Subject: Eight-rotor crop sprayer for our rental fleet

We rent spraying equipment to farms and want an eight-rotor, battery-powered spraying drone. A different crew flies it every few days. It gets knocked about in vans, filled in a hurry and put away wet with pesticide. We will take 200 a year.

It must carry 20 L, or 20 kg, of spray and empty the tank within one flight. With a full tank it must hover for 0.14 h and draw no more than 7.8 kW. It has to run on the packs we already own: 12 cells, 44.4 V, 16 Ah, 137 x 104 x 209 mm, 4.5 kg each. With packs and an empty tank it should weigh no more than 40 kg, so that two people can lift it.

Our launch pads are 3.5 m across, and the rotors must stay inside that. For the van it has to fit a floor space of 1.0 x 1.0 m and a height of 1.8 m, packs out. One person must make that change without tools, pushing with no more than 50 N. Nothing may drop on a hand when it is let go.

Crews pour from cans, so the filling opening should be at least 65 mm wide and reachable without taking anything off. Only the landing gear may come closer than 75 mm to the ground, because we land on stubble. It must survive level landings at 0.5 m/s with a full tank. A damaged arm should come off as one unit, with the other seven left in place.

The builder is a small drone assembler. They cannot work carbon-fibre sheet or mould carbon-filled plastic, and they can look after five moulds at most.

The designer's answer:

**What the machine has to lift**

1. **Weights.** I budget 28.5 kg with packs, so take-off is 48.5 kg, or 476 N. I size hover at 64 N per rotor. That is 512 N, or 52 kg, and leaves 3.7 kg for growth. Peak thrust is 123 N per rotor, twice the budgeted weight.

2. **Propellers of 780 mm on a 1,150 mm radius.** Neighbouring discs stay 100 mm apart (2 x 1,150 x sin 22.5° - 780), and the span is 3,080 mm. Hover takes 2.3 N m at 3,500 rpm: 8 x 2.3 x 367 rad/s = 6.75 kW at the shafts, or 7.8 kW from the packs at 87% efficiency. Propellers of 700 mm would need about 8.7 kW, since ideal power rises as diameter falls. Filling the 3.5 m pad would allow about 895 mm, but arms 150 mm longer would load every hinge about 15% more and fold to 1,802 mm, too high for the van.

**Getting eight long arms into a van**

3. **The arms fold upward, to 81°.** From hinge to light each arm is 1,079 mm long, and the hinges stand 588 mm above the ground, so folding down is impossible. Detachable arms would mean 24 connections per move: power, signal and hose on each arm. Folded up, the machine is 1,654 mm high, and the skids set its footprint at 832 x 762 mm. The end of each slot in the top plate stops its arm.

4. **Friction holds an arm that is let go.** A disc spring presses two 36 x 20 mm rings with 3.7 kN: 2 x 0.25 x 3,700 N x 14.4 mm = 27 N m, of which I count on 26. The level arm weighs 14 N m. Raising it takes (26 + 14) / 1.016 = 39 N at the motor.

5. **Sprung bolts lock the level arm.** Thrust tries to fold the arm: 123 x 1.016 - 14 = 111 N m. Two bolts 88 mm outside the hinge take about 630 N each; I allow 660 N, which is 26 MPa in shear. Lowering the arm drives them down ramps, and their tapered noses wedge it on the fork's floor without play. Pinching two pins frees it. Loose knobs or pins would get lost in rental use. A third bolt holds the raised arm.

6. **A hub of two plates, 52 mm apart.** Both are 2 mm 6061. The hinge moment becomes a pair of forces, 111 / 0.054 = 2.1 kN in each plate. The forks between them space the plates. Each arm is a bought 35 x 32 mm carbon tube, stressed to 123 N x 921 mm / 1,268 mm³ = 89 MPa where it leaves the socket.

**Rotors that fold and stay wet**

7. **Direct drive.** The motor is rated at 2.4 N m and 4.5 N m peak, against 2.3 and 4.4 needed. At 120 rpm/V it could reach 5,300 rpm unloaded, and peak thrust needs 4,800. That leaves about 4 V for losses in windings and packs, so peak thrust has to be proved on part-drained packs. A reducer would add a wet gearbox to each arm. Two sealed 6900 bearings carry the shaft; thrust passes through a circlip and spacer to the lower one.

8. **Blades of PBT-GF30.** It keeps its stiffness when wet, where nylon softens. Each blade pulls 3.4 kN at peak speed, or 24 MPa in the root's net section of 140 mm². This mean leaves out the peak at the eye, the weld line and fatigue, which have to be worked out before any spin test. A moulded-in aluminium bush spreads the pull, and a steel sleeve lets the pivot screw be drawn tight while the blade still turns.

**Keeping 29 kg of packs and liquid in balance**

9. **Two packs, one each side.** One pack holds 710 Wh, which is little over 6 minutes even if drained flat and with the other pack's weight saved. Two hold 1,420 Wh; 0.14 h uses 77% of that. On top of the hub, a tray for two packs side by side would reach at least 121 mm out along an arm, and the raised arms start at 116 mm. So they stand in cages at 296.5 mm from the centre. The cages' sheets are phenolic laminate, which insulates beside the pack plugs.

10. **The tank hangs under the hub.** Emptying it there hardly shifts the balance. Eight hangers spread its weight over the thin roof. A spout brings the 75 mm filling mouth out in front of the hub. The sides are scooped out below the packs, and the floor slopes to a sump. The lowest fitting is 135 mm above the ground.

11. **Two bent-tube skids.** Standing loaded, each leg takes 119 N at 304 mm from its clamp. The splice between the tubes sees 119 x 304 / 531 mm³ = 68 MPa. By the tube's bending and twist, each leg sinks about 8 mm under that load, so a 0.5 m/s landing peaks at 1 + √(1 + 0.5² / (9.81 x 0.008)) = 3.05 g, or 207 MPa, against about 240 at yield.

**Leads and hoses across a hinge**

12. **Leads go inside, hoses outside.** The power pair and signal lead cross just above the hinge pin and run through the tube, so folding hardly pulls them. The spray hose is tied under the arm in three places; loops and coils near the hub give slack. Hover draws 22 A per arm and peak 58 A, through 60 A plugs. The pump gives 5 L/min. Eight size 01 nozzles pass about 0.4 L/min each at 3 bar, so 20 L lasts about 6 minutes.

**Making 200 a year**

- Hub plates: laser-cut and anodised.
- Cages and hub walls: routed laminate, with tab roots relieved for the cutter.
- Forks and motor mounts: sawn from profile and milled, so their sections run straight along the arm.
- Sockets, motor bases, bell caps, shafts and posts: turned, the sockets and caps then milled.
- Skids: bent in the T4 temper at a 70 mm radius, then aged to T6.
- Tank: rotomoulded in HDPE in two mould halves, then drilled; bosses, ports and neck are spin-welded in.
- Blades of both hands and the tip lens: injection moulded. With the tank that makes four moulds.
- Radar hood and antenna stand: printed PA12, one of each per machine.
- Bought: arm tubes, motor kits, speed controllers, bearings, springs, pump, nozzles, fittings, connectors and avionics.

**Assembly and service**

1. Build motors, arms and propellers as units on the bench; balance the propellers. Lacquer the power board and the light boards once their leads are soldered, with the sockets masked.
2. Screw arms, skids and lower cages to the lower plate; drop in the tank hangers.
3. Fit the power board, plug in the leads, add the walls, then the top plate, cover and upper cages.
4. Fit out the tank, raise it from below and screw it from the deck. Its leads unplug under the hub.
5. Connect and tie the hoses, test for leaks, run the motors bare, then fit propellers and packs.

An arm slides out with its fork after six screws, once its two plugs and hose are off. On four of the arms, one of the six also holds a skid clamp.

**Check against the brief**

- 20 L and 20 kg: met; marks show 16, 18 and 20 L.
- Tank emptied in one flight: met by calculation, about 6 of 8.4 minutes.
- 0.14 h hover, 7.8 kW: the time is met by calculation, with 77% of the charge. The power isn't shown, as the 87% is assumed: 7.75 x (48.5 / 52.2)^1.5 + 0.07 for pump and electronics = 7.0 kW as budgeted, but there is no margin at 52 kg. To be tested before release; if it draws too much, weight must come off.
- Existing packs: met for size and voltage, with 2 mm clearance all round; their leads need this machine's keyed plugs. Open: the rental firm has still to be asked whether its packs may be changed.
- 40 kg: met on the 28.5 kg budget; even the 32 kg allowed for in hover passes. To be weighed.
- 3.5 m pad: met, 3.08 m.
- Van space: met, 832 x 762 x 1,654 mm with the blades folded in along the arms.
- Knocks in the van: not shown. The jolts on the bolts that hold the raised arms have to be worked out, then tried on a rough road.
- Folding without tools at 50 N: met by calculation, 39 N, while the rings' friction stays below 0.34. This push and the pull on the pack plugs are to be measured.
- Nothing drops: missed as yet. By calculation dry rings hold, with 26 N m against 14, and about 21 when worn; wet rings may grip less, and are to be tested. Each hinge needs a spring that carries half the arm's weight, so that the rings need hold only 7 N m; its room has to be worked out. The model below has neither this spring nor the plug openings, the plugs' seals or caps and the baffle called for further on, and all of them must be in before it is released.
- 65 mm opening: met, 75 mm; it lies clear of the hub between two arms, so only its own cap comes off.
- 75 mm ground clearance: 135 mm with the legs unloaded, which leaves 60 mm for sag; to be tested with a full tank. A 0.5 m/s landing takes about 24 mm of that (3.05 x 8); the tank's own sag has to be measured. Legs 50 mm shorter would leave only 10 mm.
- Landing at 0.5 m/s: to be tested. The legs bend at about 3.5 g, perhaps 0.65 m/s.
- Arm changed alone: missed as yet, and to be tested once mended. Its power plug lies 30 mm outside the hatch's edge, so the top plate may have to come off. The plate needs an opening over each power plug, under a wider cover that is cut out round the tank screws; the plate's strength beside the arm slots has to be worked out again.
- Wet pesticide: missed as yet, and to be tested once mended. The boards are lacquered; the modules are sealed or potted. The arm, motor and pack plugs aren't sealed, and the pack sockets open upward: they need seals or caps, which the model lacks.
- Five moulds, no carbon sheet or carbon-filled plastic: met.

Trade-offs, with what is still open:

- The tank holds 37 L to the brim and has no baffle, so liquid can surge, and overfilling would overload the motors. A level probe stops the motors from arming above 20 L. Against surge the tank needs a baffle that goes in through the filling mouth; its shape and its hold in the tank have to be worked out, and tried in flight half full. It will slow rinsing.
- No fuse lies between packs and motors; each pack relies on its own protection board. Multirotors usually fly without a main fuse, as one that blew would bring them down. The boards in the existing packs must be checked: each has to carry a peak of 232 A (8 x 58 / 2) and cut off a short.
- There is no stop button. The radio stops the motors, and pulling both pack plugs isolates the machine. If the radio fails on the ground, the flight controller is set to stop the motors itself, as the plugs lie inside the ring of rotors.
- Blade flutter should lie above top speed, but needs a spin test.

design.py (build123d, millimetres) builds the pieces and their assembly, and ends with product, the parts list, where each made piece names the folder of its shop programs. Its other words: bodies: what moves as one, the first standing still; joins: how the copies of a body hold; joints: a tree, each at 0 in the pose drawn; stops: copies that meet at the end of a range; springs: their two ends; cables: drawn only; order: each copy with the way it comes from, and how far; show: about six seconds of the product at work; carries: the load of its use; yearly: how many are made in a year; spec: the ratings, loads, sizes and flows of such a product; drives: what moves each axis; tools: tool points with their payload; balances: it walks, flies, swims or balances. Part 1 of 4:

FILE: design.py
"""Eight-rotor crop sprayer, 20 L. The filler faces -y; the arms lie at 22.5 degrees plus multiples of 45 from +x."""
from functools import cache
from math import acos, atan2, cos, degrees, hypot, pi, radians, sin, tan

from build123d import *


# Layout
ARMS, ARM_STEP, FIRST_ARM = 8, 45, 22.5
ROTOR_R, ARM_Z = 1150, 588
PROP_ANGLES = (87, 94, 92, 89, 90, 104, 90, 94)
PIVOT_R, FOLD = 134, 81  # the arms fold up until the folded blades nearly meet

# Threads: pitch, clearance hole
PITCH = {3: 0.5, 4: 0.7, 5: 0.8, 6: 1}
CLEAR = {3: 3.4, 4: 4.5, 5: 5.5, 6: 6.6}
G18, G14, SMA = (9.73, 0.907), (13.16, 1.337), (6.35, 0.706)  # G1/8, G1/4 and the SMA socket's 1/4-36

DECK_T, PLATE_T, WALL_T, HUB_GAP = 2, 3, 2, 52
HUB_LOW, HUB_HIGH = ARM_Z - HUB_GAP / 2, ARM_Z + HUB_GAP / 2
HUB_UNDER, HUB_TOP = HUB_LOW - DECK_T, HUB_HIGH + DECK_T
HUB_FLATS, HUB_CORNER = 208, 214
HUB_WALL_R, HUB_WALL_L, PORT_D, PORT_Z, WALL_SCREW_X, WALL_SCREW_Z = 204, 105, 6.5, 594, 44, 607
TAB_L, TAB_PLAY, TAB_RELIEF, HUB_TABS = 20, 0.2, 2.4, (-28, 28)
COVER_D, COVER_T, HATCH_D, SPACER_R = 146, 2, 116, 66
COVER_GASKET_T, COVER_SQUEEZE = 1, 0.2
COVER_Z = HUB_TOP + COVER_GASKET_T - COVER_SQUEEZE
ARM_SLOT_W, ARM_SLOT_CORNER = 41.6, 4
DRAIN_X, DRAIN_L, DRAIN_W, DRAIN_CORNER = 24, 60, 28, 12  # what runs into an arm's slot leaves under its fork
LEAD_HOLE, GROMMET_BORE, GROMMET_D, GROMMET_LIP = 5, 2, 8, 1.5
PANEL_SOCKETS, PANEL_THREAD, PANEL_HOLE = ((33, -188), (165, 0)), (16, 1), 16.2  # the tank's leads unplug under the hub
PANEL_H, PANEL_BARREL, PANEL_NUT_H, PANEL_BORE, PANEL_GRIP, ANGLED_H, ANGLED_AXIS, ANGLED_REACH = 9, 10, 3, 12, 6, 14, 7, 18
POST_EDGE, STUD_RELIEF = 0.3, 1.5
PLATE_NUT_HOLE, PLATE_NUT_D, PLATE_NUT_H, PLATE_NUT_SHANK = 5.4, 7.9, 2, 0.9  # self-clinching nut M4

# Arm hinge, about its pivot
FORK_W, FORK_GAP, FORK_BACK, FORK_NOSE, FORK_CORNER = 58, 41, -19, 95, 2
FORK_FLOOR_T, FORK_FLOOR, FORK_FLOOR_CORNER = 3.5, (58, 76), 4.5
FORK_WINDOW_END, FORK_WINDOW_H, FORK_WINDOW_CORNER = 65, 43, 6.5
FORK_WINDOWS = ((7, 5), (19, 1.5))  # where each step starts, and the skin that it leaves: this keeps spray out of the hub, and the catch rides on it
FORK_BOLT_X, FORK_BOLT_HOLE, FORK_SCREW_X, FORK_SCREW_Y, FORK_THREAD = -9, 4.2, 69, 25, 12  # over the tank, bolts come through from the top
DIMPLE_X, DIMPLE_Z, DIMPLE_D, DIMPLE_DEPTH = 86, 6, 5, 6
PAD_T, PAD_HOLE, PAD_HOLE_Z = 5, (12, 5.4), 3.2  # foam shuts the fork's back and grips the leads
PIVOT_HOLE, PIN_D, PIN_HEAD_D, PIN_HEAD_H, PIN_SINK_D, PIN_THREAD = 6.1, 6, 10, 5, 10.5, 10  # the pin lies flush, so that the fork slides out with its arm
PIN_KEY, PIN_KEY_DEPTH, PIN_L = 5, 3, FORK_W - PIN_HEAD_H
SOCKET_W, SOCKET_H, SOCKET_WAY, SOCKET_MOUTH = 40.6, 56, 21.5, 1
TAIL_R, TAIL_TOP, TAIL_BELLY, TAIL_SHOULDER, TAIL_END, TAIL_CHAMFER = 18, 22, -25.5, 21, 42, 4
WAIST_D, COLLAR_X, HEAD_X = 39, 70, 81
HEAD_HOLE_Y, HEAD_HOLE_Z, HEAD_HOLE_D, HEAD_HOLE_DEPTH = 14, 21.5, 6, 12
COLLAR_D = HUB_GAP - 2 * FORK_FLOOR_T
EAR_GAP, EAR_END, EAR_FLOOR, EAR_CORNER = 18, 8, -9, 6.5
LINER_X, LINER_WALL = 5, 1  # a silicone sleeve covers the edges of the leads' way
BUSH_BORE, BUSH_D, BUSH_L, BUSH_FLANGE, BUSH_T, BUSH_RECESS, BUSH_Y = 6, 8, 8, 12, 1, 12.5, 19  # the flanges stand clear of the cheeks
# A disc spring, DIN 2093 A 31.5, presses both rings with 3.7 kN: they hold 26 N m, and 21 when worn by 0.1; the level arm weighs 14 N m.
FRICTION_D, FRICTION_BORE, FRICTION_T, FRICTION_SEAT_D = 36, 20, 1, 37
BRAKE_D, BRAKE_BORE, BRAKE_T, BRAKE_FREE, BRAKE_SQUEEZE, BRAKE_GUIDE = 31.5, 16.3, 1.75, 2.45, 0.5, 16
PRESSURE_T, PRESSURE_PLAY, KEY_W, KEY_R, KEY_ANGLE = 1.2, 0.2, 8, 26, -35  # the pressure plate's key turns it with the arm
FRICTION_Y = FORK_GAP / 2 - FRICTION_T
BRAKE_Y = FRICTION_Y - PRESSURE_T - BRAKE_FREE + BRAKE_SQUEEZE
ARM_SLOT_R = PIVOT_R - TAIL_TOP / sin(radians(FOLD)) + HUB_GAP / 2 / tan(radians(FOLD))  # the slot's end stops the raised arm

# Arm latch: two sprung bolts ride down the cheeks' ramps and wedge the level arm on the fork's floor, 660 N each at full thrust;
# their pins are pinched together to free it. A third bolt springs out over the deck and holds the raised arm until it is pressed in
LATCH_X, LATCH_Z, LATCH_BORE, LATCH_HOLE, LATCH_TIP, LATCH_TRAVEL, LATCH_TAKE_UP = 88, -21.5, 6, 5.9, 24.5, 4.4, 1
BOLT_D, BOLT_L, BOLT_NOSE, BOLT_WEDGE, BOLT_PIN_D, BOLT_PIN_HOLE, BOLT_PIN_UP, BOLT_SLOT_W = 5.95, 15, 5.5, 5, 3, 2.98, 3.5, 3.1
LATCH_PIN_L, LATCH_PIN_IN, CATCH_PIN_L, CATCH_PIN_IN = 16, 2.5, 6, 2.1
COIL_WIRE, COIL_OUTER, COIL_ACTIVE, COIL_FREE, COIL_FITTED = 0.6, 5.8, 11, 26.5, 2 * (LATCH_TIP - BOLT_L)  # 5.5 N as fitted, 12 N pinched
RAMP_X, RAMP_W, RAMP_ANGLE = 84, 7, 30  # the ramps open wider than the raised arm's bolts spring out; the bolts go in greased
CATCH_X, CATCH_IN, CATCH_OUT = round((HUB_GAP / 2 + DECK_T + LATCH_BORE / 2 - LATCH_Z * cos(radians(FOLD))) / sin(radians(FOLD)), 1), 0.5, 4.2
CATCH_HEEL = BOLT_L - FORK_GAP / 2

# Arm tube
TUBE_D, TUBE_BORE, TUBE_SEAT = 35, 32, 35.1
TUBE_START, TUBE_END = PIVOT_R + 20, ROTOR_R + 30
TUBE_SCREW_X, TUBE_SCREW_Z, TUBE_SCREW_HOLE = (32, -39), TAIL_TOP, 4.1  # from pivot and rotor: a screw in each of two holes in line clocks socket and mount, and ends flush with the bore
TIE_R, TIE_W, TIE_T, HOSE_D, HOSE_Z = (348, 632, 950), 4.8, 1.3, 6, -27

# Motor mount, about the point where the rotor's axis meets the tube's
BOX_BACK, BOX_FRONT, BOX_W, BOX_LOW, BOX_HIGH, BOX_CORNER = -70, 42, 54, 14, 33, 2
RING_D, RING_BACK, LUG_W, LUG_LOW, LUG_BACK, LUG_KNEE, SLIT_W = 40, -43, 18, -38, -33, -21, 2
CLAMP_X, CLAMP_Z = (-27, -2, 23), -24
RING_SLOT_X, RING_SLOT_W, RING_SLOT_H = (-20, 20), 6, 24
LUG_SKIN, LUG_HOLLOW, LUG_POCKET_X, LUG_POCKET_L = 2, -28, (-18, 18), 24
ROOM_Z, ROOM_WALL, ROOM_END, ROOM_NECK, ROOM_CORNER = 20, 2, 10, 36, 3.2
ROOM_RIB_W, WELL_Y, WELL_Z, WELL_END = 10, 11, 16, 30  # a rib for the tube screw, and a well each side of the tube
ESC_BACK, ESC_W, PHASE_PLUG_Y, PHASE_PLUG_L, PHASE_PLUG_W, PHASE_PITCH = -14, 47, 14, 10, 19, 5
RISER_X, RISER_W, RISER_L, RISER_BUSH_T, RISER_BUSH_H = 35, 7, 27, 0.8, 5  # the leads' way up from the tube
LID_SCREWS, LID_SINK_D, LID_SINK = [(x, y) for x in (-65, 37) for y in (-23.2, 23.2)], 6, 3
LUG_HOLE_Y, LENS_SCREW_Z, LUG_THREAD = 5, -31, 7
LID_T, RIB_END, RIB_TOP, RIB_GROOVES, RIB_GROOVE_W, RIB_GROOVE_DEPTH = 4, -48, 47, (-59.5, -53.5), 3, 4
LID_TOP, LID_THREAD, LID_SKIN = BOX_HIGH + LID_T, 6, 2
MOTOR_PCD, SINK_D, PHASE_X, PHASE_HOLE, LEAD_BUSH_BORE = 40, 9, -21, 9.5, 7.5

# Motor, at the mount's heights
BASE_D, BASE_TOP, STATOR_STEP_D, TOWER_D, TOWER_TOP, TOWER_BORE = 54, 43, 31, 28, 68.5, 20
BEARING_BORE, BEARING_D, BEARING_W, BEARING_INNER, BEARING_OUTER, RACE_D, RACE_DEPTH, RACE_PLAY = 10, 22, 6, 13.8, 14.4, 3.2, 0.3, 0.03  # 6900
BEARING_Z, BEARING_PRESS = (42, TOWER_TOP - BEARING_W), 0.012
STATOR_D, STATOR_Z, STATOR_H, SLOTS, MAGNETS, AIR_GAP = 81, 44, 20, 36, 42, 0.5
MOTOR_D, FLUX_BORE, FLUX_Z, FLUX_TOP = 90, 87, 43, 66
CAP_SPIGOT, CAP_BORE, CAP_CEILING, CAP_RIM, CAP_TOP, CAP_FLAT_D = 1.5, 84, 71.5, 73, 77, 34
CAP_POCKETS, CAP_POCKET_D, CAP_POCKET_R, CAP_POCKET_TOP = 8, 16, 24, 73
VENTS, VENT_D, VENT_R, VENT_Z, VENT_H = 14, 16, 48, 67.5, 2.5
SHAFT_D, SHAFT_END, SHAFT_BORE, SHAFT_HOLLOW = 9.99, 37.8, 5.5, 36  # g5: the shaft slides through both bearings by hand
SHAFT_SEAT_D, SHAFT_HEAD_D, SHAFT_HEAD_H, CAP_HOLE = 11.01, 13, 2, 10.97
SPACER_D, SPACER_BORE, SPACER_T = 13, 10.1, 2
WAVE_T, WAVE_FREE, WAVE_FITTED = 0.25, 1.4, CAP_CEILING - SPACER_T - TOWER_TOP  # preloads the bearings with 30 N
CLIP_GROOVE_D, CLIP_GROOVE_W, CLIP_T = 9.6, 1.1, 1  # DIN 471 10 x 1
CLIP_TOP = BEARING_Z[0] - SPACER_T
PROP_PCD, LEAD_IN = 23, 0.5

# Propeller
PROP_D, BLADE_X, BLADE_FOLD = 780, 30, 94
YOKE_W, YOKE_LEDGE, YOKE_BLOCK = 26, 7.5, 28
ARCH_W, ARCH_LOW, ARCH_HIGH, ARCH_CORNER, YOKE_SINK_D, YOKE_PILOT = 26, 3, 13, 2.6, 6.2, 13.1
ROOT_R, ROOT_T, NECK_L, NECK_T = 15, 9, 22, 5.5
ROOT_RIB, ROOT_WEB, ROOT_POCKET_END = 3.5, 4.5, 20  # the root is cored from both faces, and its ribs run out into the neck
EYE_D, EYE_BORE, EYE_L, EYE_WAIST_D, EYE_WAIST_L = 13, 8, 9.2, 12.2, 3  # a bush moulded into the root spreads the pull, and sets the stack's height
WASHER_D, WASHER_BORE, WASHER_T, SHIM_D, STRAP_T, STRAP_HOLE = 20, 8.4, 0.5, 14, 3, 5.2
SLEEVE_D, SLEEVE_BORE = 7.96, 5.1  # the screw is drawn tight on a sleeve, which bears the blade's pull of 3.4 kN
DISC_D, DISC_BORE, DISC_T, DISC_FREE, DISC_FITTED = 16, 8.2, 0.4, 0.9, 0.65  # two of DIN 2093 C 16 in series press the blade with 130 N
SLEEVE_H = EYE_L + 2 * WASHER_T + 2 * DISC_FITTED
BLADE_Z = CAP_TOP + YOKE_LEDGE + WASHER_T + EYE_L / 2
YOKE_H = YOKE_LEDGE + SLEEVE_H
STRAP_Z = CAP_TOP + YOKE_H
# A rotor lifts 64 N at 3500 rpm and 2.3 N m, and 123 N at 4800 rpm and 4.4 N m. Its blades are paired by weight, and it is balanced on the bench.
# The blade is as thick as it moulds, with its mass well forward, so that it flutters only above the motor's top speed
# Blade stations: distance from the pivot, leading edge, trailing edge, thickness, edge land, pitch angle
BLADE_ROWS = [(NECK_L, ROOT_R, -ROOT_R, NECK_T, NECK_T, 0), (32, 15, -16, NECK_T, 4.4, 5), (47, 17, -22, NECK_T, 2.4, 11), (67, 21, -33, NECK_T, 1.2, 14),
              (92, 23, -39, NECK_T, 0.9, 14), (122, 23, -38, 5.4, 0.9, 12), (162, 22, -34, 5.1, 0.9, 10), (207, 20, -29, 4.5, 0.9, 8), (252, 17, -24, 3.8, 0.9, 7),
              (297, 14, -20, 3, 0.9, 6), (330, 11, -17, 2.4, 0.9, 5.5), (350, 7, -15, 2, 0.9, 5), (PROP_D / 2 - BLADE_X, 1, -12, 1.6, 0.9, 5)]
AIRFOIL = [(0, 0), (0.07, 0.66), (0.17, 0.95), (0.28, 1), (0.5, 0.68), (0.75, 0.26), (1, 0)]  # share of the chord, share of the crown

# Tip light, along the tube from the mount's end
LENS_D, LENS_WALL, LENS_FLANGE_D, LENS_FLANGE_T = 34, 2.6, 38, 3
LENS_SPIGOT_D, LENS_SPIGOT, LENS_BORE, LENS_SEAT, LENS_DRAFT = 34.9, 3, 30.4, 4, 1
LIGHT_D, LIGHT_T, LIGHT_PAD_Y = 30, 1.6, 10

# Skids
SKID_D, SKID_WALL, SKID_BEND = 22, 2, 70
SKID_Z, SKID_START, SKID_KNEE, SKID_TRACK, SKID_RUNNER = 545, 2, 230, 810, 814  # leaves the lowest fitting 60 mm for sag above the stubble
SPLICE_D, SPLICE_BORE, SPLICE_END = 17.8, 8, 62  # takes the bending from one skid over to the other, past the plate
SADDLE_T, SADDLE_W, SADDLE_PITCH, SADDLE_GAP, SADDLE_EAR, SADDLE_RING_D, SADDLE_BORE, SADDLE_BLEND = 8, 42, 32, 2, 8.5, 27.6, 22.1, 2.6
SADDLE_OUTER = (Rot(0, 0, FIRST_ARM + ARM_STEP) * Pos(PIVOT_R + FORK_SCREW_X, -FORK_SCREW_Y)).position  # shares a screw with the fork
SADDLE_X, SKID_Y = SADDLE_OUTER.X, SADDLE_OUTER.Y - SADDLE_PITCH / 2

# Pack cages
PACK_X, PACK_L, PACK_W, PACK_H, PACK_CAP_H, PACK_CORNER = 296.5, 137, 104, 209, 40, 8
CAGE_BACK, CAGE_FRONT, CAGE_W, CAGE_PLAY, CAGE_CORNER = 176, 382, 138, 2, 4
CAGE_TONGUE = ((CAGE_BACK, 41), (205, 47), (229, CAGE_W / 2))
POST_X, POST_Y, POST_D, POST_THREAD, POST_STUD, HUB_POST_THREAD = (236, 374), 62, 8, 11, 11, 13
CAGE_FLOOR_Z, KERB_H, CAGE_EAR_R, CAGE_TABS = 493, 20, 9, (-35, 35)
CAGE_WALL_X = sum(POST_X) / 2
LONG_WALL_L, SHORT_WALL_L = POST_X[1] - POST_X[0] - POST_D - 2, 2 * POST_Y - POST_D - 2
PLUG_X, PLUG_SCREW_Y, PLUG_L, PLUG_W, PLUG_H, PLUG_FLANGE_T, PLUG_POLE_Y = 187, 33, 46, 18, 20, 3, 9
SHROUD, SHROUD_WALL, SHROUD_H, SHROUD_KEY, SHROUD_PLAY = (15, 38), 1.7, 13, 4, 0.1  # two cut corners key the plug
POLE_D, POLE_H, POLE_MOUTH, POLE_RECESS, PLUG_GRIP = 6, 9, 6.6, 3, 0.01  # the pack's side has the sleeves, the aircraft's the pins, and both lie deep
PLUG_HOLE = (SHROUD[0] + 0.6, SHROUD[1] + 0.6)
BELT_W, BELT_T = 25, 1.2
HANDLE_END, HANDLE_SPAN, HANDLE_RISE, HANDLE_W, HANDLE_T = 55, 41, 10, 18, 3

# Boards and avionics
BOARD_FLATS, BOARD_T, BOARD_POST_H, BOARD_POST_D, BOARD_HOLE, BOARD_STUD, BOARD_THREAD, SPACER_THREAD = 88, 2.4, 20, 6, 3.2, 8, 8.5, 8
BOARD_Z = HUB_LOW + BOARD_POST_H
BOARD_TOP = BOARD_Z + BOARD_T
XT60_R, XT60_L, XT60_W, XT60_H, XT60_PITCH, XT60_GRIP, XT60_PIN_R, XT60_HOLE = 72, 16, 16, 8.4, 7.2, 9, 72.6, 2.7
PACK_PAD_X, PACK_PAD_HOLE, WIRE_PITCH, WIRE_HOLE = 78, 4.4, 4.8, 1.6
OUTLET_R, OUTLET_ASIDE, PUMP_ANGLE, SUPPLY_ANGLE = 78, 12, 270, 135  # the board's fused outlets
PILOT, MODULE, MODULE_R = (70, 46, 16), (34, 48, 14), 179
SIGNAL_W, SIGNAL_H, SIGNAL_L, SIGNAL_NOSE, SIGNAL_Z = 7, 4.4, 4, 4, 596.4
MAST_Y, MAST_D, MAST_WALL, MAST_FOOT_D, MAST_FLANGE_D, MAST_FLANGE_T, MAST_FOOT_H, MAST_SEAT, MAST_THREAD = -162, 8, 1, 13, 22, 3, 27, 12, 9
GPS_D, GPS_Z, GPS_H, GPS_SEAT, GPS_LEAD_X = 58, 749, 10, 8, 16
STAND_Y, STAND_H, STAND_KNEE, STAND_W, STAND_TOP_W, STAND_DEPTH, STAND_T, STAND_SCREW_X = 194, 66, 38, 48, 24, 16, 3, 31
WHIP_OUT, WHIP_H, LINK_WHIP_H = 31, 65, 107

# Tank, at its heights over the ground: it is filled to the top mark, 20 L, and holds 37 to the brim
TANK_WALL, TANK_EDGE, TANK_BLEND = 3, 18, 8
WAIST_X, WAIST_Y, WAIST_Z, CONE_Z, SIDE_SLOPE, FRONT_SLOPE = 230, 190, 390, 198, 40, 35
SHOULDER_X, SHOULDER_Y, SHOULDER_Z = 214, 178, 528
CROWN_X, CROWN_Y, CROWN_Z = 135, 132, 550
SUMP_X, SUMP_Y, SUMP_Z, SUMP_EDGE = 42, 32, 160, 10
SCOOP_X, SCOOP_Z, SCOOP_Y, SCOOP_FLARE, SCOOP_EDGE = 162, 448, 85, 22, 22
SPOUT_W, SPOUT_EDGE, FILLER_Y, FILLER_Z, FILLER_TILT = 122, 14, -287, 560, 5
SPOUT_FRONT, SPOUT_CHIN, SPOUT_BACK, SPOUT_ROOT = -348, 510, -222, (-165, 406)
NECK_D, NECK_H, NECK_PITCH, MOUTH_D, NECK_HOLE = 88, 23, 3, 75, 80
NECK_FLANGE_D, NECK_FLANGE_T, NECK_RELIEF_D, NECK_RELIEF = 92, 2, 84, 6  # spin-welded on
FILLER_D, FILLER_H, FILLER_TOP_T, FILLER_RELIEF, GASKET_T, GASKET_SQUEEZE = 97, 21, 4, 5, 2, 0.3
FILLER_RIM, FILLER_DISH, FILLER_RIDGE, FILLER_BOSS_D = 5, 1.5, 4, 14
HANGER_XY, HANGER_D, HANGER_FOOT_D, HANGER_HOLE = 104, 8, 6.5, 6.7  # eight hangers spread the load over the thin roof; they stay in the hub
NUT_HEAD, NUT_FLANGE_D, NUT_HOLE, NUT_THREAD, OUTLET_HOLE, OUTLET_THREAD = 2, 20, 10, 10, 14, 6  # polyethylene bosses, spin-welded into the wall
OUTLET_X, OUTLET_Y, ELBOW_AXIS, ELBOW_REACH, FITTING_D = 17, 8, 15, 23.5, 15
LEVEL_Y, PROBE_D, PROBE_L = -11, 6, 290  # the probe reaches past the top mark
MARK_X, MARK_W, MARK_H, MARKS = 100, 2, 1, ((397, 18), (409, 18), (421, 30))  # height and length of the marks for 16, 18 and 20 L
SPLITTER_X, SPLITTER_UP, SIGHT_X, SIGHT_UP, SPARE_X, SPARE_DOWN = 120, 78, 120, 100, 112, 22
PUMP_OUT, PUMP_PORT_UP, PUMP_PORT_X, PUMP_MOTOR_D = 64, 4, 36, 48
BRACKET_T, BRACKET_BEND, BRACKET_H, BRACKET_W, BRACKET_SPAN, BRACKET_L, BRACKET_DOWN = 2, 2, 32, 52, 96, 44, 52
BRACKET_FEET, BRACKET_TOP_HOLES = (80, 26), (26, 26)
HOOD_W, HOOD_T, HOOD_TOP, HOOD_HEEL, HOOD_LOW, HOOD_X, HOOD_KNEE, HOOD_SCREW_Z, HOOD_SCREW_Y = 68, 3, 356, 312, 292, 228, 312, 327, 18
RADAR_SCREW_Z = 299
CAMERA_X, CAMERA_Z, CAMERA_TILT, CAMERA_W, CAMERA_L, CAMERA_SEAT, CAMERA_LENS_D = 200, 312, 25, 19, 14, 8, 8  # it looks forward and down out of the radar's hood
CAMERA_LEAD_Z, CAMERA_LEAD_HOLE = 324, 5
MANIFOLD_X, MANIFOLD_H, MANIFOLD_PORTS = 201, 18, (-36, -12, 12, 36)
COIL_X, COIL_Z, COIL_R, COIL_PITCH, COIL_TURNS = 198, 490, 22, 7.5, 2.25  # the spray hoses' slack for folding

UP, DOWN = (Align.CENTER, Align.CENTER, Align.MIN), (Align.CENTER, Align.CENTER, Align.MAX)
CUT = Mode.SUBTRACT
TO_X, TO_Y, FLIP = Rot(0, 90, 0), Rot(-90, 0, 0), Rot(180, 0, 0)  # lay a piece's z along x, along y, or downward
FROM_X, FROM_Y = Rot(0, -90, 0), Rot(90, 0, 0)


# Features

def half_section(points):
    """A turned piece's outline from (radius, z) points."""
    with BuildSketch(Plane.XZ) as section:
        with BuildLine():
            Polyline(*points, close=True)
        make_face()
    return section.sketch


def outline(points, plane=Plane.XY, radius=0):
    with BuildSketch(plane) as section:
        with BuildLine():
            Polyline(*points, close=True)
        make_face()
        if radius:
            fillet(section.vertices(), radius)
    return section.sketch


def hexagon(flats, z=0):
    with BuildSketch(Plane.XY.offset(z)) as section:
        RegularPolygon(flats / 2, 6, major_radius=False)
    return section.sketch


def bore(d, depth):
    Cylinder(d / 2, depth, align=DOWN, mode=CUT)


def core_depth(m, thread):
    """The tap drill goes three pitches past the thread."""
    return thread + 3 * PITCH[m]


def tapped(m, thread):
    core = m - PITCH[m]
    bore(m, thread)
    bore(core, core_depth(m, thread))
    point = core / 2 * tan(radians(20))
    with Locations((0, 0, -core_depth(m, thread))):
        Cone(0, core / 2, point, align=DOWN, mode=CUT)


def circle(radius, count, start=0):
    return [(radius * cos(radians(start + 360 * k / count)), radius * sin(radians(start + 360 * k / count))) for k in range(count)]


def corners(x, y):
    return [(x, y), (-x, y), (-x, -y), (x, -y)]


def turned_by(angle, x, y):
    return tuple((Rot(0, 0, angle) * Pos(x, y)).position)[:2]


ARM_ANGLES = [FIRST_ARM + ARM_STEP * k for k in range(ARMS)]
GAP_ANGLES = [ARM_STEP * k for k in range(ARMS)]
FORK_BOLTS, FORK_HOLES = [[turned_by(a, PIVOT_R + x, y) for a in ARM_ANGLES for y in (-FORK_SCREW_Y, FORK_SCREW_Y)] for x in (FORK_BOLT_X, FORK_SCREW_X)]
SPACERS = circle(SPACER_R, ARMS)
CAGE_HOLES = corners(PLUG_X, PLUG_SCREW_Y)
SADDLES = corners(SADDLE_X, SKID_Y)
SADDLE_HOLES = [(x, y + side * SADDLE_PITCH / 2) for x, y in SADDLES for side in (-1, 1)]
on_any = lambda p, holes: any(hypot(p[0] - x, p[1] - y) < 0.1 for x, y in holes)
SADDLE_NUTS = [p for p in SADDLE_HOLES if not on_any(p, FORK_HOLES)]
HANGERS = corners(HANGER_XY, HANGER_XY) + circle(HANGER_XY, 4)
DECK_LEADS = [(GPS_LEAD_X, MAST_Y), (0, STAND_Y)]
POSTS = [(x, y) for x in POST_X for y in (-POST_Y, POST_Y)]
HUB_SLOTS = [Rot(0, 0, a) * Pos(HUB_WALL_R, s) * Rot(0, 0, 90) for a in GAP_ANGLES for s in HUB_TABS]
CAGE_SLOTS = [Pos(CAGE_WALL_X + s, y) for y in (-POST_Y, POST_Y) for s in CAGE_TABS] + [Pos(POST_X[1], s) * Rot(0, 0, 90) for s in CAGE_TABS]


def tab_slot():
    SlotCenterToCenter(TAB_L + TAB_PLAY, WALL_T + TAB_PLAY, mode=CUT)


# Hub

def hub_octagon():
    RegularPolygon(HUB_FLATS, ARMS, major_radius=False, rotation=FIRST_ARM)
    RegularPolygon(HUB_CORNER, ARMS, major_radius=False, mode=Mode.INTERSECT)
    with Locations(*HUB_SLOTS):
        tab_slot()
    with Locations(*FORK_HOLES, *CAGE_HOLES):
        Circle(CLEAR[4] / 2, mode=CUT)
    with Locations(*SPACERS):
        Circle(CLEAR[3] / 2, mode=CUT)


def make_lower_plate():
    with BuildPart() as plate:
        with BuildSketch():
            hub_octagon()
            with Locations(*FORK_BOLTS, *SADDLE_NUTS):
                Circle(PLATE_NUT_HOLE / 2, mode=CUT)
            with Locations(*HANGERS):
                Circle(HANGER_HOLE / 2, mode=CUT)
            with Locations(*PANEL_SOCKETS):
                Circle(PANEL_HOLE / 2, mode=CUT)
            with PolarLocations(PIVOT_R + DRAIN_X, ARMS, FIRST_ARM):
                RectangleRounded(DRAIN_L, DRAIN_W, DRAIN_CORNER, mode=CUT)
        extrude(amount=DECK_T)
    return plate.part


def make_top_plate():
    with BuildPart() as plate:
        with BuildSketch():
            hub_octagon()
            Circle(HATCH_D / 2, mode=CUT)
            with PolarLocations(ARM_SLOT_R, ARMS, FIRST_ARM):
                RectangleRounded(HUB_FLATS, ARM_SLOT_W, ARM_SLOT_CORNER, align=(Align.MIN, Align.CENTER), mode=CUT)
            with Locations((PLUG_X, 0), (-PLUG_X, 0)):
                RectangleRounded(*PLUG_HOLE, 3, mode=CUT)
            with Locations(*FORK_BOLTS, *HANGERS, (0, MAST_Y)):
                Circle(CLEAR[4] / 2, mode=CUT)
            with Locations((STAND_SCREW_X, STAND_Y), (-STAND_SCREW_X, STAND_Y)):
                Circle(CLEAR[3] / 2, mode=CUT)
            with Locations(*DECK_LEADS):
                Circle(LEAD_HOLE / 2, mode=CUT)
        extrude(amount=DECK_T)
    return plate.part


def make_centre_cover():
    with BuildPart() as cover:
        with BuildSketch():
            Circle(COVER_D / 2)
            with Locations(*SPACERS):
                Circle(CLEAR[3] / 2, mode=CUT)
        extrude(amount=COVER_T)
    return cover.part


def make_cover_gasket():
    with BuildPart() as gasket:
        with BuildSketch():
            Circle(COVER_D / 2)
            Circle(HATCH_D / 2, mode=CUT)
            with Locations(*SPACERS):
                Circle(CLEAR[3] / 2, mode=CUT)
        extrude(amount=COVER_GASKET_T)
    return gasket.part


def tabbed_wall(length, height, tabs, both=True, plate=PLATE_T, holes=()):
    """A wall lying flat, its foot on y = 0, with tabs whose roots are relieved for the cutter."""
    with BuildPart() as wall:
        with BuildSketch():
            Rectangle(length, height, align=(Align.CENTER, Align.MIN))
            for edge, way in ((0, -1), (height, 1))[:1 + both]:
                with Locations(*[(s, edge + way * plate / 2) for s in tabs]):
                    Rectangle(TAB_L, plate)
                with Locations(*[(s + side * (TAB_L + TAB_RELIEF) / 2, edge) for s in tabs for side in (-1, 1)]):
                    Circle(TAB_RELIEF / 2, mode=CUT)
            for x, y, d in holes:
                with Locations((x, y)):
                    Circle(d / 2, mode=CUT)
        extrude(amount=WALL_T / 2, both=True)
    return wall.part


def make_hub_wall():
    return tabbed_wall(HUB_WALL_L, HUB_GAP, HUB_TABS, plate=DECK_T, holes=[(0, PORT_Z - HUB_LOW, PORT_D)])


def make_front_wall():
    return tabbed_wall(HUB_WALL_L, HUB_GAP, HUB_TABS, plate=DECK_T, holes=[(x, WALL_SCREW_Z - HUB_LOW, CLEAR[3]) for x in (-WALL_SCREW_X, WALL_SCREW_X)])


def make_blank_wall():
    return tabbed_wall(HUB_WALL_L, HUB_GAP, HUB_TABS, plate=DECK_T)


def post(d, length, m, top, bottom=0, stud=0):
    """A round post with a thread in its top, and a thread or a stud at its foot."""
    with BuildPart() as piece:
        Cylinder(d / 2, length, align=UP)
        chamfer(piece.edges().filter_by(GeomType.CIRCLE), POST_EDGE)
        if stud:
            relief, root = STUD_RELIEF, m / 2 - 0.7 * PITCH[m]
            revolve(half_section([(0, 0), (root, 0), (root, -relief), (m / 2, -relief), (m / 2, PITCH[m] - stud), (m / 2 - PITCH[m], -stud), (0, -stud)]), Axis.Z)
        with Locations((0, 0, length)):
            tapped(m, top)
        if bottom:
            with Locations(FLIP):
                tapped(m, bottom)
    return piece.part


def make_board_post():
    return post(BOARD_POST_D, BOARD_POST_H, 3, BOARD_THREAD, BOARD_THREAD)


def make_hub_spacer():
    return post(BOARD_POST_D, HUB_HIGH - BOARD_TOP, 3, SPACER_THREAD, stud=BOARD_STUD)


def make_hub_post():
    return post(POST_D, HUB_GAP - PLUG_FLANGE_T, 4, HUB_POST_THREAD, HUB_POST_THREAD)


def make_power_board():
    with BuildPart() as board:
        with BuildSketch():
            RegularPolygon(BOARD_FLATS, ARMS, major_radius=False)
            with Locations(*SPACERS):
                Circle(BOARD_HOLE / 2, mode=CUT)
            with Locations(*corners(PACK_PAD_X, PLUG_POLE_Y)):
                Circle(PACK_PAD_HOLE / 2, mode=CUT)
            with Locations(*[turned_by(a, XT60_PIN_R, side * XT60_PITCH / 2) for a in ARM_ANGLES for side in (-1, 1)]):
                Circle(XT60_HOLE / 2, mode=CUT)
            with Locations(*[turned_by(a, OUTLET_R, OUTLET_ASIDE + side * WIRE_PITCH / 2) for a in (PUMP_ANGLE, SUPPLY_ANGLE) for side in (-1, 1)]):
                Circle(WIRE_HOLE / 2, mode=CUT)
        extrude(amount=BOARD_T)
    return board.part


# Arm hinge

def fork_section():
    w, g, h = FORK_W / 2, FORK_GAP / 2, HUB_GAP / 2
    return [(-w, -h), (w, -h), (w, h), (g + LEAD_IN, h), (g, h - LEAD_IN), (g, FORK_FLOOR_T - h),
            (-g, FORK_FLOOR_T - h), (-g, h - LEAD_IN), (-g - LEAD_IN, h), (-w, h)]


def fork_window(start):
    with BuildSketch(Plane.XZ) as window:
        with Locations(((start + FORK_WINDOW_END) / 2, 0)):
            RectangleRounded(FORK_WINDOW_END - start, FORK_WINDOW_H, FORK_WINDOW_CORNER)
    return window.sketch


def fork_floor_cuts():
    with BuildSketch(Plane.XY.offset(-HUB_GAP / 2)) as cuts:
        for x, side in zip(FORK_FLOOR, (Align.MAX, Align.MIN)):
            with Locations((x, 0)):
                RectangleRounded(FORK_NOSE, FORK_GAP, FORK_FLOOR_CORNER, align=(side, Align.CENTER))
    return cuts.sketch


RAMP_Y, RAMP_H = FORK_GAP / 2 - LEAD_IN, RAMP_W / tan(radians(RAMP_ANGLE))
# The latch's holes lean like the bolts' noses, so that each nose bears along its whole top line
LATCH_MOUTH = LATCH_Z + BOLT_D / 2 - (FORK_W / 2 - LATCH_TIP + BOLT_NOSE) * tan(radians(BOLT_WEDGE)) - LATCH_HOLE / 2 / cos(radians(BOLT_WEDGE))
LATCH_HOLES = [Pos(LATCH_X, side * FORK_W / 2, LATCH_MOUTH) * Rot(-side * (90 + BOLT_WEDGE), 0, 0) for side in (1, -1)]


def make_left_fork():
    """The pivot pin enters by the +y cheek and holds in the other."""
    with BuildPart() as fork:
        extrude(outline(fork_section(), Plane.YZ.offset(FORK_BACK)), amount=FORK_NOSE - FORK_BACK, dir=(1, 0, 0))
        fillet(fork.edges().filter_by(Axis.Z).filter_by(lambda e: abs(e.center().Y) > FORK_W / 2 - 1), FORK_CORNER)
        extrude(fork_floor_cuts(), amount=FORK_FLOOR_T, mode=CUT)
        for side, turn in ((1, TO_Y), (-1, FROM_Y)):
            for start, skin in FORK_WINDOWS:
                extrude(Pos(0, side * (FORK_GAP / 2 + skin)) * fork_window(start), amount=FORK_W, dir=(0, side, 0), mode=CUT)
            ramp = [(side * RAMP_Y, HUB_GAP / 2 - RAMP_H), (side * RAMP_Y + RAMP_W, HUB_GAP / 2), (side * RAMP_Y - RAMP_W, HUB_GAP / 2)]
            extrude(outline(ramp, Plane.YZ.offset(RAMP_X)), amount=FORK_NOSE, dir=(1, 0, 0), mode=CUT)
            with Locations((RAMP_X, side * RAMP_Y, HUB_GAP / 2)):
                Cone(0, RAMP_W, RAMP_H, align=DOWN, mode=CUT)
            with Locations(Pos(DIMPLE_X, side * FORK_W / 2, DIMPLE_Z) * turn):
                bore(DIMPLE_D, DIMPLE_DEPTH)
        with Locations(*LATCH_HOLES):
            Cylinder(LATCH_HOLE / 2, FORK_W / 2, mode=CUT)
        with Locations(Pos(0, FORK_W / 2) * TO_Y):
            bore(PIN_D, FORK_W)
            bore(PIVOT_HOLE, FORK_W / 2)
            bore(PIN_SINK_D, PIN_HEAD_H)
        with Locations((FORK_BOLT_X, FORK_SCREW_Y), (FORK_BOLT_X, -FORK_SCREW_Y)):
            Hole(FORK_BOLT_HOLE / 2)
        for face in (Pos(0, 0, HUB_GAP / 2), Pos(0, 0, -HUB_GAP / 2) * FLIP):
            with Locations(*[face * Pos(FORK_SCREW_X, y) for y in (-FORK_SCREW_Y, FORK_SCREW_Y)]):
                tapped(4, FORK_THREAD)
    return fork.part


def make_right_fork():
    with BuildPart() as fork:
        add(make_left_fork())
        mirror(about=Plane.XZ, mode=Mode.REPLACE)
    return fork.part


def make_hinge_pad():
    with BuildPart() as pad:
        with BuildSketch():
            Rectangle(FORK_W, HUB_GAP)
            with Locations((0, PAD_HOLE_Z)):
                SlotOverall(*PAD_HOLE, mode=CUT)
        extrude(amount=PAD_T)
    return pad.part


def pin_outside():
    r, head = PIN_D / 2, PIN_HEAD_D / 2
    return [(r - PITCH[6], -PIN_L), (r, PITCH[6] - PIN_L), (r, 0), (head, 0), (head, PIN_HEAD_H - LEAD_IN), (head - LEAD_IN, PIN_HEAD_H)]


def make_pivot_pin():
    """Its M6 thread is no longer than the cheek needs, so that both bushes run on the plain shank."""
    with BuildPart() as pin:
        revolve(half_section([(0, -PIN_L), *pin_outside(), (0, PIN_HEAD_H)]), Axis.Z)
        extrude(hexagon(PIN_KEY, PIN_HEAD_H), amount=-PIN_KEY_DEPTH, mode=CUT)
    return pin.part


def tail_outline():
    """The socket's tail from the side: a round nose about the pivot, with flanks that run out to its top and its belly."""
    def touch(z):
        lean = atan2(abs(z), TAIL_SHOULDER) + acos(TAIL_R / hypot(TAIL_SHOULDER, z))
        return TAIL_R * cos(lean), TAIL_R * sin(lean) * z / abs(z)

    with BuildSketch(Plane.XZ) as tail:
        with BuildLine():
            ThreePointArc(touch(TAIL_TOP), (-TAIL_R, 0), touch(TAIL_BELLY))
            Polyline(touch(TAIL_BELLY), (TAIL_SHOULDER, TAIL_BELLY), (TAIL_END, TAIL_BELLY), (TAIL_END, TAIL_TOP), (TAIL_SHOULDER, TAIL_TOP), touch(TAIL_TOP))
        make_face()
    return tail.sketch


def ear_slot():
    with BuildSketch(Plane.XY.offset(EAR_FLOOR)) as slot:
        with Locations((EAR_END, 0)):
            RectangleRounded(3 * TAIL_R, EAR_GAP, EAR_CORNER, align=(Align.MAX, Align.CENTER))
    return slot.sketch


def friction_seat(y=0, keyed=False):
    """Round the pivot, and open to the tail's flanks."""
    with BuildSketch(Plane.XZ.offset(-y)) as seat:
        Circle(FRICTION_SEAT_D / 2)
        with Locations((EAR_END, 0)):
            Rectangle(1.5 * EAR_END, SOCKET_H, align=(Align.MAX, Align.CENTER))
        if keyed:
            SlotOverall(KEY_R + PRESSURE_PLAY, KEY_W + PRESSURE_PLAY, rotation=KEY_ANGLE, align=(Align.MIN, Align.CENTER))
    return seat.sketch


LATCH_PIN_Y, CATCH_PIN_Y = LATCH_TIP - BOLT_L + BOLT_PIN_UP, CATCH_HEEL - BOLT_PIN_UP


def latch_slots():
    with BuildSketch(Plane.YZ.offset(LATCH_X)) as slots:
        with Locations(*[(side * (LATCH_PIN_Y + (LATCH_TAKE_UP - LATCH_TRAVEL) / 2), LATCH_Z) for side in (-1, 1)]):
            SlotOverall(LATCH_TRAVEL + LATCH_TAKE_UP + BOLT_PIN_D, BOLT_SLOT_W)
    return slots.sketch


def catch_slot():
    with BuildSketch(Plane.XY.offset(LATCH_Z)) as slot:
        with Locations((CATCH_X, CATCH_PIN_Y + (CATCH_IN - CATCH_OUT) / 2)):
            SlotOverall(CATCH_IN + CATCH_OUT + BOLT_PIN_D, BOLT_SLOT_W, rotation=90)
    return slot.sketch


def make_socket():
    w = SOCKET_W / 2
    with BuildPart() as socket:
        with Locations(Pos(TAIL_END) * TO_X):
            Cylinder(WAIST_D / 2, COLLAR_X - TAIL_END, align=UP)
        with Locations(Pos(COLLAR_X) * TO_X):
            Cylinder(COLLAR_D / 2, HEAD_X - COLLAR_X, align=UP)  # rests on the fork's floor
        Box(2 * FORK_NOSE, SOCKET_W, SOCKET_H, mode=Mode.INTERSECT)
        extrude(tail_outline(), amount=w, both=True)
        for side in (1, -1):  # chamfers clear the round corners of the deck's slot
            corner = [(side * (w - TAIL_CHAMFER), TAIL_TOP), (side * w, TAIL_TOP), (side * w, TAIL_TOP - TAIL_CHAMFER)]
            extrude(outline(corner, Plane.YZ), amount=TAIL_END, both=True, mode=CUT)
        with Locations((HEAD_X, 0, 0)):
            Box(FORK_NOSE - HEAD_X, SOCKET_W, SOCKET_H, align=(Align.MIN, Align.CENTER, Align.CENTER))
        extrude(friction_seat(-FRICTION_Y), amount=w, dir=(0, -1, 0), mode=CUT)
        extrude(friction_seat(BRAKE_Y, keyed=True), amount=w, dir=(0, 1, 0), mode=CUT)
        with Locations(Pos(0, BRAKE_Y) * TO_Y):
            Cylinder(BRAKE_GUIDE / 2, BUSH_Y - BRAKE_Y, align=UP)
        with Locations(Pos(0, -BUSH_Y) * FROM_Y):
            Cylinder(BUSH_RECESS / 2, BUSH_T, align=UP, mode=CUT)
        with Locations(Pos(FORK_NOSE) * TO_X):
            bore(SOCKET_WAY, FORK_NOSE + TAIL_R)
            bore(TUBE_SEAT, PIVOT_R + FORK_NOSE - TUBE_START)
            Cone(TUBE_SEAT / 2, TUBE_SEAT / 2 + SOCKET_MOUTH, SOCKET_MOUTH, align=DOWN, mode=CUT)
        with Locations(*[Pos(FORK_NOSE, y, HEAD_HOLE_Z) * TO_X for y in (-HEAD_HOLE_Y, HEAD_HOLE_Y)]):
            bore(HEAD_HOLE_D, HEAD_HOLE_DEPTH)
        extrude(ear_slot(), amount=SOCKET_H, mode=CUT)
        with Locations(TO_Y):
            Hole(BUSH_D / 2)
        with Locations(Pos(LATCH_X, 0, LATCH_Z) * TO_Y):
            Hole(LATCH_BORE / 2)
        with Locations(Pos(CATCH_X, -w, LATCH_Z) * FROM_Y):
            bore(LATCH_BORE, w + CATCH_HEEL + COIL_FITTED)
        extrude(latch_slots(), amount=FORK_NOSE - LATCH_X, mode=CUT)
        extrude(catch_slot(), amount=-LATCH_BORE, mode=CUT)
        with Locations((TUBE_SCREW_X[0], 0, TAIL_TOP)):
            bore(4, TAIL_TOP)
    return socket.part


def make_pressure_plate():
    with BuildPart() as plate:
        with BuildSketch():
            Circle(FRICTION_D / 2)
            SlotOverall(KEY_R, KEY_W, rotation=-KEY_ANGLE, align=(Align.MIN, Align.CENTER))
            Circle(BRAKE_BORE / 2, mode=CUT)
        extrude(amount=PRESSURE_T)
    return plate.part


def disc_spring(d, hole, thickness, height):
    """Its inner edge stands on z = 0."""
    with BuildPart() as spring:
        revolve(half_section([(hole / 2, 0), (d / 2, height - thickness), (d / 2, height), (hole / 2, thickness)]), Axis.Z)
    return spring.part


def bolt_side():
    r = BOLT_D / 2
    return [(r - BOLT_NOSE * tan(radians(BOLT_WEDGE)), BOLT_L), (r, BOLT_L - BOLT_NOSE), (r, 0)]


def make_latch_bolt():
    with BuildPart() as bolt:
        revolve(half_section([(0, BOLT_L), *bolt_side(), (0, 0)]), Axis.Z)
        with Locations(Pos(0, 0, BOLT_PIN_UP) * TO_X):
            Hole(BOLT_PIN_HOLE / 2)
    return bolt.part


def make_latch_spring():
    return ring(COIL_OUTER, COIL_OUTER - 2 * COIL_WIRE, COIL_FITTED)


def make_arm_tube():
    with BuildPart() as tube:
        with BuildSketch(Plane.YZ):
            Circle(TUBE_D / 2)
            Circle(TUBE_BORE / 2, mode=CUT)
        extrude(amount=TUBE_END - TUBE_START)
        chamfer(tube.edges().filter_by(GeomType.CIRCLE).group_by(SortBy.RADIUS)[-1], LEAD_IN)
        with Locations(*[(r + x - TUBE_START, 0, TUBE_D) for r, x in zip((PIVOT_R, ROTOR_R), TUBE_SCREW_X)]):
            bore(TUBE_SCREW_HOLE, TUBE_D)
    return tube.part


# Motor mount

def mount_section():
    with BuildSketch(Plane.YZ.offset(BOX_BACK)) as section:
        Circle(RING_D / 2)
        with Locations((0, BOX_LOW)):
            Rectangle(BOX_W, BOX_HIGH - BOX_LOW, align=(Align.CENTER, Align.MIN))
        Rectangle(LUG_W, -LUG_LOW, align=(Align.CENTER, Align.MAX))
        with Locations((SLIT_W / 2, LUG_HOLLOW)):
            Rectangle((LUG_W + SLIT_W) / 2 - LUG_SKIN, LUG_HOLLOW - LUG_LOW, align=(Align.MAX, Align.MAX), mode=CUT)
    return section.sketch


def box_outline(z=0):
    with BuildSketch(Plane.XY.offset(z)) as plan:
        with Locations(((BOX_BACK + BOX_FRONT) / 2, 0)):
            RectangleRounded(BOX_FRONT - BOX_BACK, BOX_W, BOX_CORNER)
    return plan.sketch


def controller_room(z, start=BOX_BACK, end=BOX_FRONT):
    """The room's plan at a height, or its part between two places."""
    with BuildSketch(Plane.XY.offset(z)) as room:
        with Locations(((BOX_BACK + BOX_FRONT) / 2, 0)):
            Rectangle(BOX_FRONT - BOX_BACK - 2 * ROOM_END, BOX_W - 2 * ROOM_WALL)
            Rectangle(BOX_FRONT - BOX_BACK - 2 * ROOM_WALL, ROOM_NECK)
        with Locations(((start + end) / 2, 0)):
            Rectangle(end - start, BOX_W, mode=Mode.INTERSECT)
        fillet(room.vertices(), ROOM_CORNER)
    return room.sketch


def room_bays():
    return [controller_room(ROOM_Z, end=TUBE_SCREW_X[1] - ROOM_RIB_W / 2), controller_room(ROOM_Z, start=TUBE_SCREW_X[1] + ROOM_RIB_W / 2)]


def room_wells():
    start, side = BOX_BACK + ROOM_END, BOX_W / 2 - ROOM_WALL
    with BuildSketch(Plane.XY.offset(WELL_Z)) as wells:
        with GridLocations(0, side + WELL_Y, 1, 2), Locations(((start + WELL_END) / 2, 0)):
            RectangleRounded(WELL_END - start, side - WELL_Y, ROOM_CORNER)
    return wells.sketch


def lug_pockets():
    with BuildSketch(Plane.XY.offset(LUG_LOW)) as pockets:
        with Locations(*[(x, 0) for x in LUG_POCKET_X]):
            RectangleRounded(LUG_POCKET_L, LUG_W - 2 * LUG_SKIN, ROOM_CORNER)
    return pockets.sketch


def make_motor_mount():
    with BuildPart() as mount:
        extrude(mount_section(), amount=BOX_FRONT - BOX_BACK)
        extrude(box_outline(), amount=-LUG_LOW, both=True, mode=Mode.INTERSECT)
        relief = [(BOX_BACK, BOX_LOW), (RING_BACK, BOX_LOW), (RING_BACK, LUG_KNEE), (LUG_BACK, LUG_LOW), (BOX_BACK, LUG_LOW)]
        extrude(outline(relief, Plane.XZ), amount=BOX_W, both=True, mode=CUT)
        with Locations(Pos(BOX_FRONT) * TO_X):
            bore(TUBE_SEAT, BOX_FRONT - BOX_BACK)
        Box(-2 * BOX_BACK, SLIT_W, -LUG_LOW, align=DOWN, mode=CUT)
        with BuildSketch(Plane.XZ):
            with Locations(*[(x, 0) for x in RING_SLOT_X]):
                SlotOverall(RING_SLOT_H, RING_SLOT_W, rotation=90)
        extrude(amount=BOX_W, both=True, mode=CUT)
        for floor in (controller_room(TUBE_SCREW_Z), *room_bays(), room_wells()):
            extrude(floor, amount=BOX_HIGH, mode=CUT)
        extrude(lug_pockets(), amount=LUG_HOLLOW - LUG_LOW, mode=CUT)
        with Locations((TUBE_SCREW_X[1], 0, TUBE_SCREW_Z)):
            bore(4, TUBE_SCREW_Z)
        with BuildSketch():
            with Locations((RISER_X, 0)):
                SlotOverall(RISER_L, RISER_W, rotation=90)
        extrude(amount=ROOM_Z, mode=CUT)
        with Locations(*[Pos(x, LUG_W / 2, CLAMP_Z) * TO_Y for x in CLAMP_X]):
            bore(4, LUG_W)
            bore(CLEAR[4], LUG_W / 2)
        with Locations(*[Pos(x, y, BOX_LOW) * FLIP for x, y in LID_SCREWS]):
            bore(CLEAR[3], BOX_HIGH - BOX_LOW)
            bore(LID_SINK_D, LID_SINK)
        with Locations(Pos(BOX_FRONT, LUG_HOLE_Y, LENS_SCREW_Z) * TO_X):
            tapped(3, LUG_THREAD)
        with Locations(Pos(0, LUG_HOLE_Y, LUG_LOW) * FLIP):
            tapped(4, LUG_THREAD)
    return mount.part

def make_riser_bush():
    """A silicone sleeve, pressed oval in the leads' way."""
    with BuildPart() as bush:
        with BuildSketch():
            SlotOverall(RISER_L + 0.1, RISER_W + 0.1, rotation=90)
            SlotOverall(RISER_L - 2 * RISER_BUSH_T, RISER_W - 2 * RISER_BUSH_T, rotation=90, mode=CUT)
        extrude(amount=-RISER_BUSH_H)
    return bush.part


MOTOR_HOLES = circle(MOTOR_PCD / 2, 4, 45)
PROP_HOLES = circle(PROP_PCD / 2, 4, 45)
BASE_HOLES = circle(-PHASE_X, 4)  # one takes the phase leads, the others lighten the flange


def lid_hollows():
    """Under the ribs and before the motor, each with its depth."""
    return [(controller_room(BOX_HIGH, end=RIB_END - LID_SKIN), RIB_TOP - RIB_GROOVE_DEPTH - LID_SKIN - BOX_HIGH),
            (controller_room(BOX_HIGH, start=BASE_D / 2 - LID_T), LID_T - LID_SKIN)]


def make_mount_lid():
    with BuildPart() as lid:
        extrude(box_outline(BOX_HIGH), amount=RIB_TOP - BOX_HIGH)
        with Locations((RIB_END, 0, LID_TOP)):
            Box(BOX_FRONT - RIB_END, BOX_W, RIB_TOP - LID_TOP, align=(Align.MIN, Align.CENTER, Align.MIN), mode=CUT)
        with Locations(*[(x, 0, RIB_TOP) for x in RIB_GROOVES]):
            Box(RIB_GROOVE_W, BOX_W, RIB_GROOVE_DEPTH, align=DOWN, mode=CUT)
        for plan, depth in lid_hollows():
            extrude(plan, amount=depth, mode=CUT)
        with Locations(*[Pos(x, y, BOX_HIGH) * FLIP for x, y in LID_SCREWS]):
            tapped(3, LID_THREAD)
        with Locations(*[Pos(x, y, BOX_HIGH) * FLIP for x, y in MOTOR_HOLES]):
            CounterSinkHole(CLEAR[4] / 2, SINK_D / 2, LID_T, 90)
        with Locations((PHASE_X, 0, LID_TOP)):
            bore(PHASE_HOLE, LID_T)
    return lid.part


# Motor

def base_outside():
    tower, step, flange = TOWER_D / 2 - 0.02, STATOR_STEP_D / 2, BASE_D / 2  # the stator is bonded on the tower
    return [(tower - LEAD_IN, TOWER_TOP), (tower, TOWER_TOP - LEAD_IN), (tower, STATOR_Z), (step, STATOR_Z), (step, BASE_TOP),
            (flange - LEAD_IN, BASE_TOP), (flange, BASE_TOP - LEAD_IN), (flange, LID_TOP)]


def base_inside():
    seat, way, low = (BEARING_D - BEARING_PRESS) / 2, TOWER_BORE / 2, BEARING_Z[0] + BEARING_W
    return [(seat + LEAD_IN, LID_TOP), (seat, LID_TOP + LEAD_IN), (seat, low), (way, low), (way, BEARING_Z[1]), (seat, BEARING_Z[1]),
            (seat, TOWER_TOP - LEAD_IN), (seat + LEAD_IN, TOWER_TOP)]


def make_motor_base():
    with BuildPart() as base:
        revolve(half_section(base_outside() + base_inside()), Axis.Z)
        with Locations(*[(x, y, BASE_TOP) for x, y in MOTOR_HOLES]):
            bore(4, BASE_TOP - LID_TOP)
        with Locations(*[(x, y, BASE_TOP) for x, y in BASE_HOLES]):
            bore(PHASE_HOLE, BASE_TOP - LID_TOP)
    return base.part


def make_bell_cap():
    rim, spigot, hole = MOTOR_D / 2, FLUX_BORE / 2 - 0.02, CAP_HOLE / 2
    with BuildPart() as cap:
        revolve(half_section([(hole, CAP_TOP), (CAP_FLAT_D / 2, CAP_TOP), (rim - 1, CAP_RIM), (rim, CAP_RIM - 1), (rim, FLUX_TOP), (spigot, FLUX_TOP),
                              (spigot, FLUX_TOP - CAP_SPIGOT), (CAP_BORE / 2, FLUX_TOP - CAP_SPIGOT), (CAP_BORE / 2, CAP_CEILING), (hole, CAP_CEILING)]), Axis.Z)
        with Locations(*[(x, y, VENT_Z) for x, y in circle(VENT_R, VENTS)]):
            Cylinder(VENT_D / 2, VENT_H, align=UP, mode=CUT)
        with Locations(*[(x, y, CAP_POCKET_TOP) for x, y in circle(CAP_POCKET_R, CAP_POCKETS)]):
            bore(CAP_POCKET_D, CAP_POCKET_TOP - CAP_CEILING)
        with Locations(*[(x, y, CAP_TOP) for x, y in PROP_HOLES]):
            bore(3, CAP_TOP - CAP_CEILING)
    return cap.part


def make_motor_shaft():
    r, seat, head, top = SHAFT_D / 2, SHAFT_SEAT_D / 2, SHAFT_HEAD_D / 2 - 0.02, CAP_TOP + SHAFT_HEAD_H  # the head centres the propeller
    with BuildPart() as shaft:
        revolve(half_section([(0, SHAFT_END), (r - 0.3, SHAFT_END), (r, SHAFT_END + 0.3), (r, CAP_CEILING), (seat, CAP_CEILING + LEAD_IN), (seat, CAP_TOP), (head, CAP_TOP),
                              (head, top - LEAD_IN), (head - LEAD_IN, top), (0, top)]), Axis.Z)
        with BuildSketch(Plane.XY.offset(CLIP_TOP)):
            Circle(SHAFT_D)
            Circle(CLIP_GROOVE_D / 2, mode=CUT)
        extrude(amount=-CLIP_GROOVE_W, mode=CUT)
        with Locations(Pos(0, 0, SHAFT_END) * FLIP):
            bore(SHAFT_BORE, SHAFT_HOLLOW)
            Cone(SHAFT_BORE / 2, SHAFT_BORE / 2 + LEAD_IN, LEAD_IN, align=DOWN, mode=CUT)
    return shaft.part


def ring(d, hole, height):
    with BuildPart() as piece:
        with BuildSketch():
            Circle(d / 2)
            Circle(hole / 2, mode=CUT)
        extrude(amount=height)
    return piece.part


def ball_row(play=0):
    with BuildPart() as row:
        with Locations((0, 0, BEARING_W / 2)):
            Torus((BEARING_INNER + RACE_D) / 2 - RACE_DEPTH, RACE_D / 2 - play)
    return row.part


def make_inner_ring():
    with BuildPart() as inner:
        add(ring(BEARING_INNER, BEARING_BORE, BEARING_W))
        add(ball_row(), mode=CUT)
    return inner.part


def make_outer_ring():
    """Balls and seals are drawn as one with it"""
    with BuildPart() as outer:
        add(ring(BEARING_D, BEARING_OUTER, BEARING_W))
        add(ball_row(RACE_PLAY))
    return outer.part


def make_bearing_spacer():
    return ring(SPACER_D, SPACER_BORE, SPACER_T)


def make_wave_washer():
    """At its free height, with one bow for its three waves"""
    r = SPACER_D / 2
    with BuildPart() as washer:
        with BuildSketch(Plane.XZ):
            with BuildLine():
                for z in (0, WAVE_T):
                    ThreePointArc((-r, z), (0, z + WAVE_FREE - WAVE_T), (r, z))
                for x in (-r, r):
                    Line((x, 0), (x, WAVE_T))
            make_face()
        extrude(amount=r, both=True)
        add(ring(SPACER_D - 0.2, SPACER_BORE + 0.1, WAVE_FREE), mode=Mode.INTERSECT)
    return washer.part


def make_stator():
    yoke, tooth = 27, 39
    with BuildPart() as stator:
        with BuildSketch():
            Circle(STATOR_D / 2)
            Circle(tooth, mode=CUT)
            with PolarLocations(tooth, SLOTS, 180 / SLOTS):
                Rectangle(4, 1.4, mode=CUT)
            Circle(yoke + 1.5)
            with PolarLocations(20.5, 6, 30):
                Circle(4.5, mode=CUT)
            Circle(TOWER_D / 2, mode=CUT)
        extrude(amount=STATOR_H)
        with Locations((0, 0, STATOR_H / 2)):
            with PolarLocations((yoke + tooth + 1.5) / 2, SLOTS):
                Box(tooth - yoke - 0.5, 4.4, STATOR_H + 5)  # a coil on each tooth
    return stator.part


def make_magnet_ring():
    inner = STATOR_D / 2 + AIR_GAP
    with BuildPart() as rotor:
        with Locations((0, 0, FLUX_Z)):
            add(ring(MOTOR_D, FLUX_BORE, FLUX_TOP - FLUX_Z))
        with Locations((0, 0, STATOR_Z)):
            with PolarLocations(inner, MAGNETS):
                Box(FLUX_BORE / 2 - inner + 0.2, 5, STATOR_H, align=(Align.MIN, Align.CENTER, Align.MIN))
    return rotor.part


def make_circlip():
    r = CLIP_GROOVE_D / 2
    with BuildPart() as clip:
        with BuildSketch():
            with Locations((0, 0.4)):
                Circle(r + 1.4)
            Rectangle(8.4, r + 3, align=(Align.CENTER, Align.MAX))
            Circle(r, mode=CUT)
            Rectangle(2.4, 2 * r, align=(Align.CENTER, Align.MAX), mode=CUT)
            with Locations((-2.7, -6), (2.7, -6)):
                Circle(0.75, mode=CUT)
        extrude(amount=CLIP_T)
    return clip.part
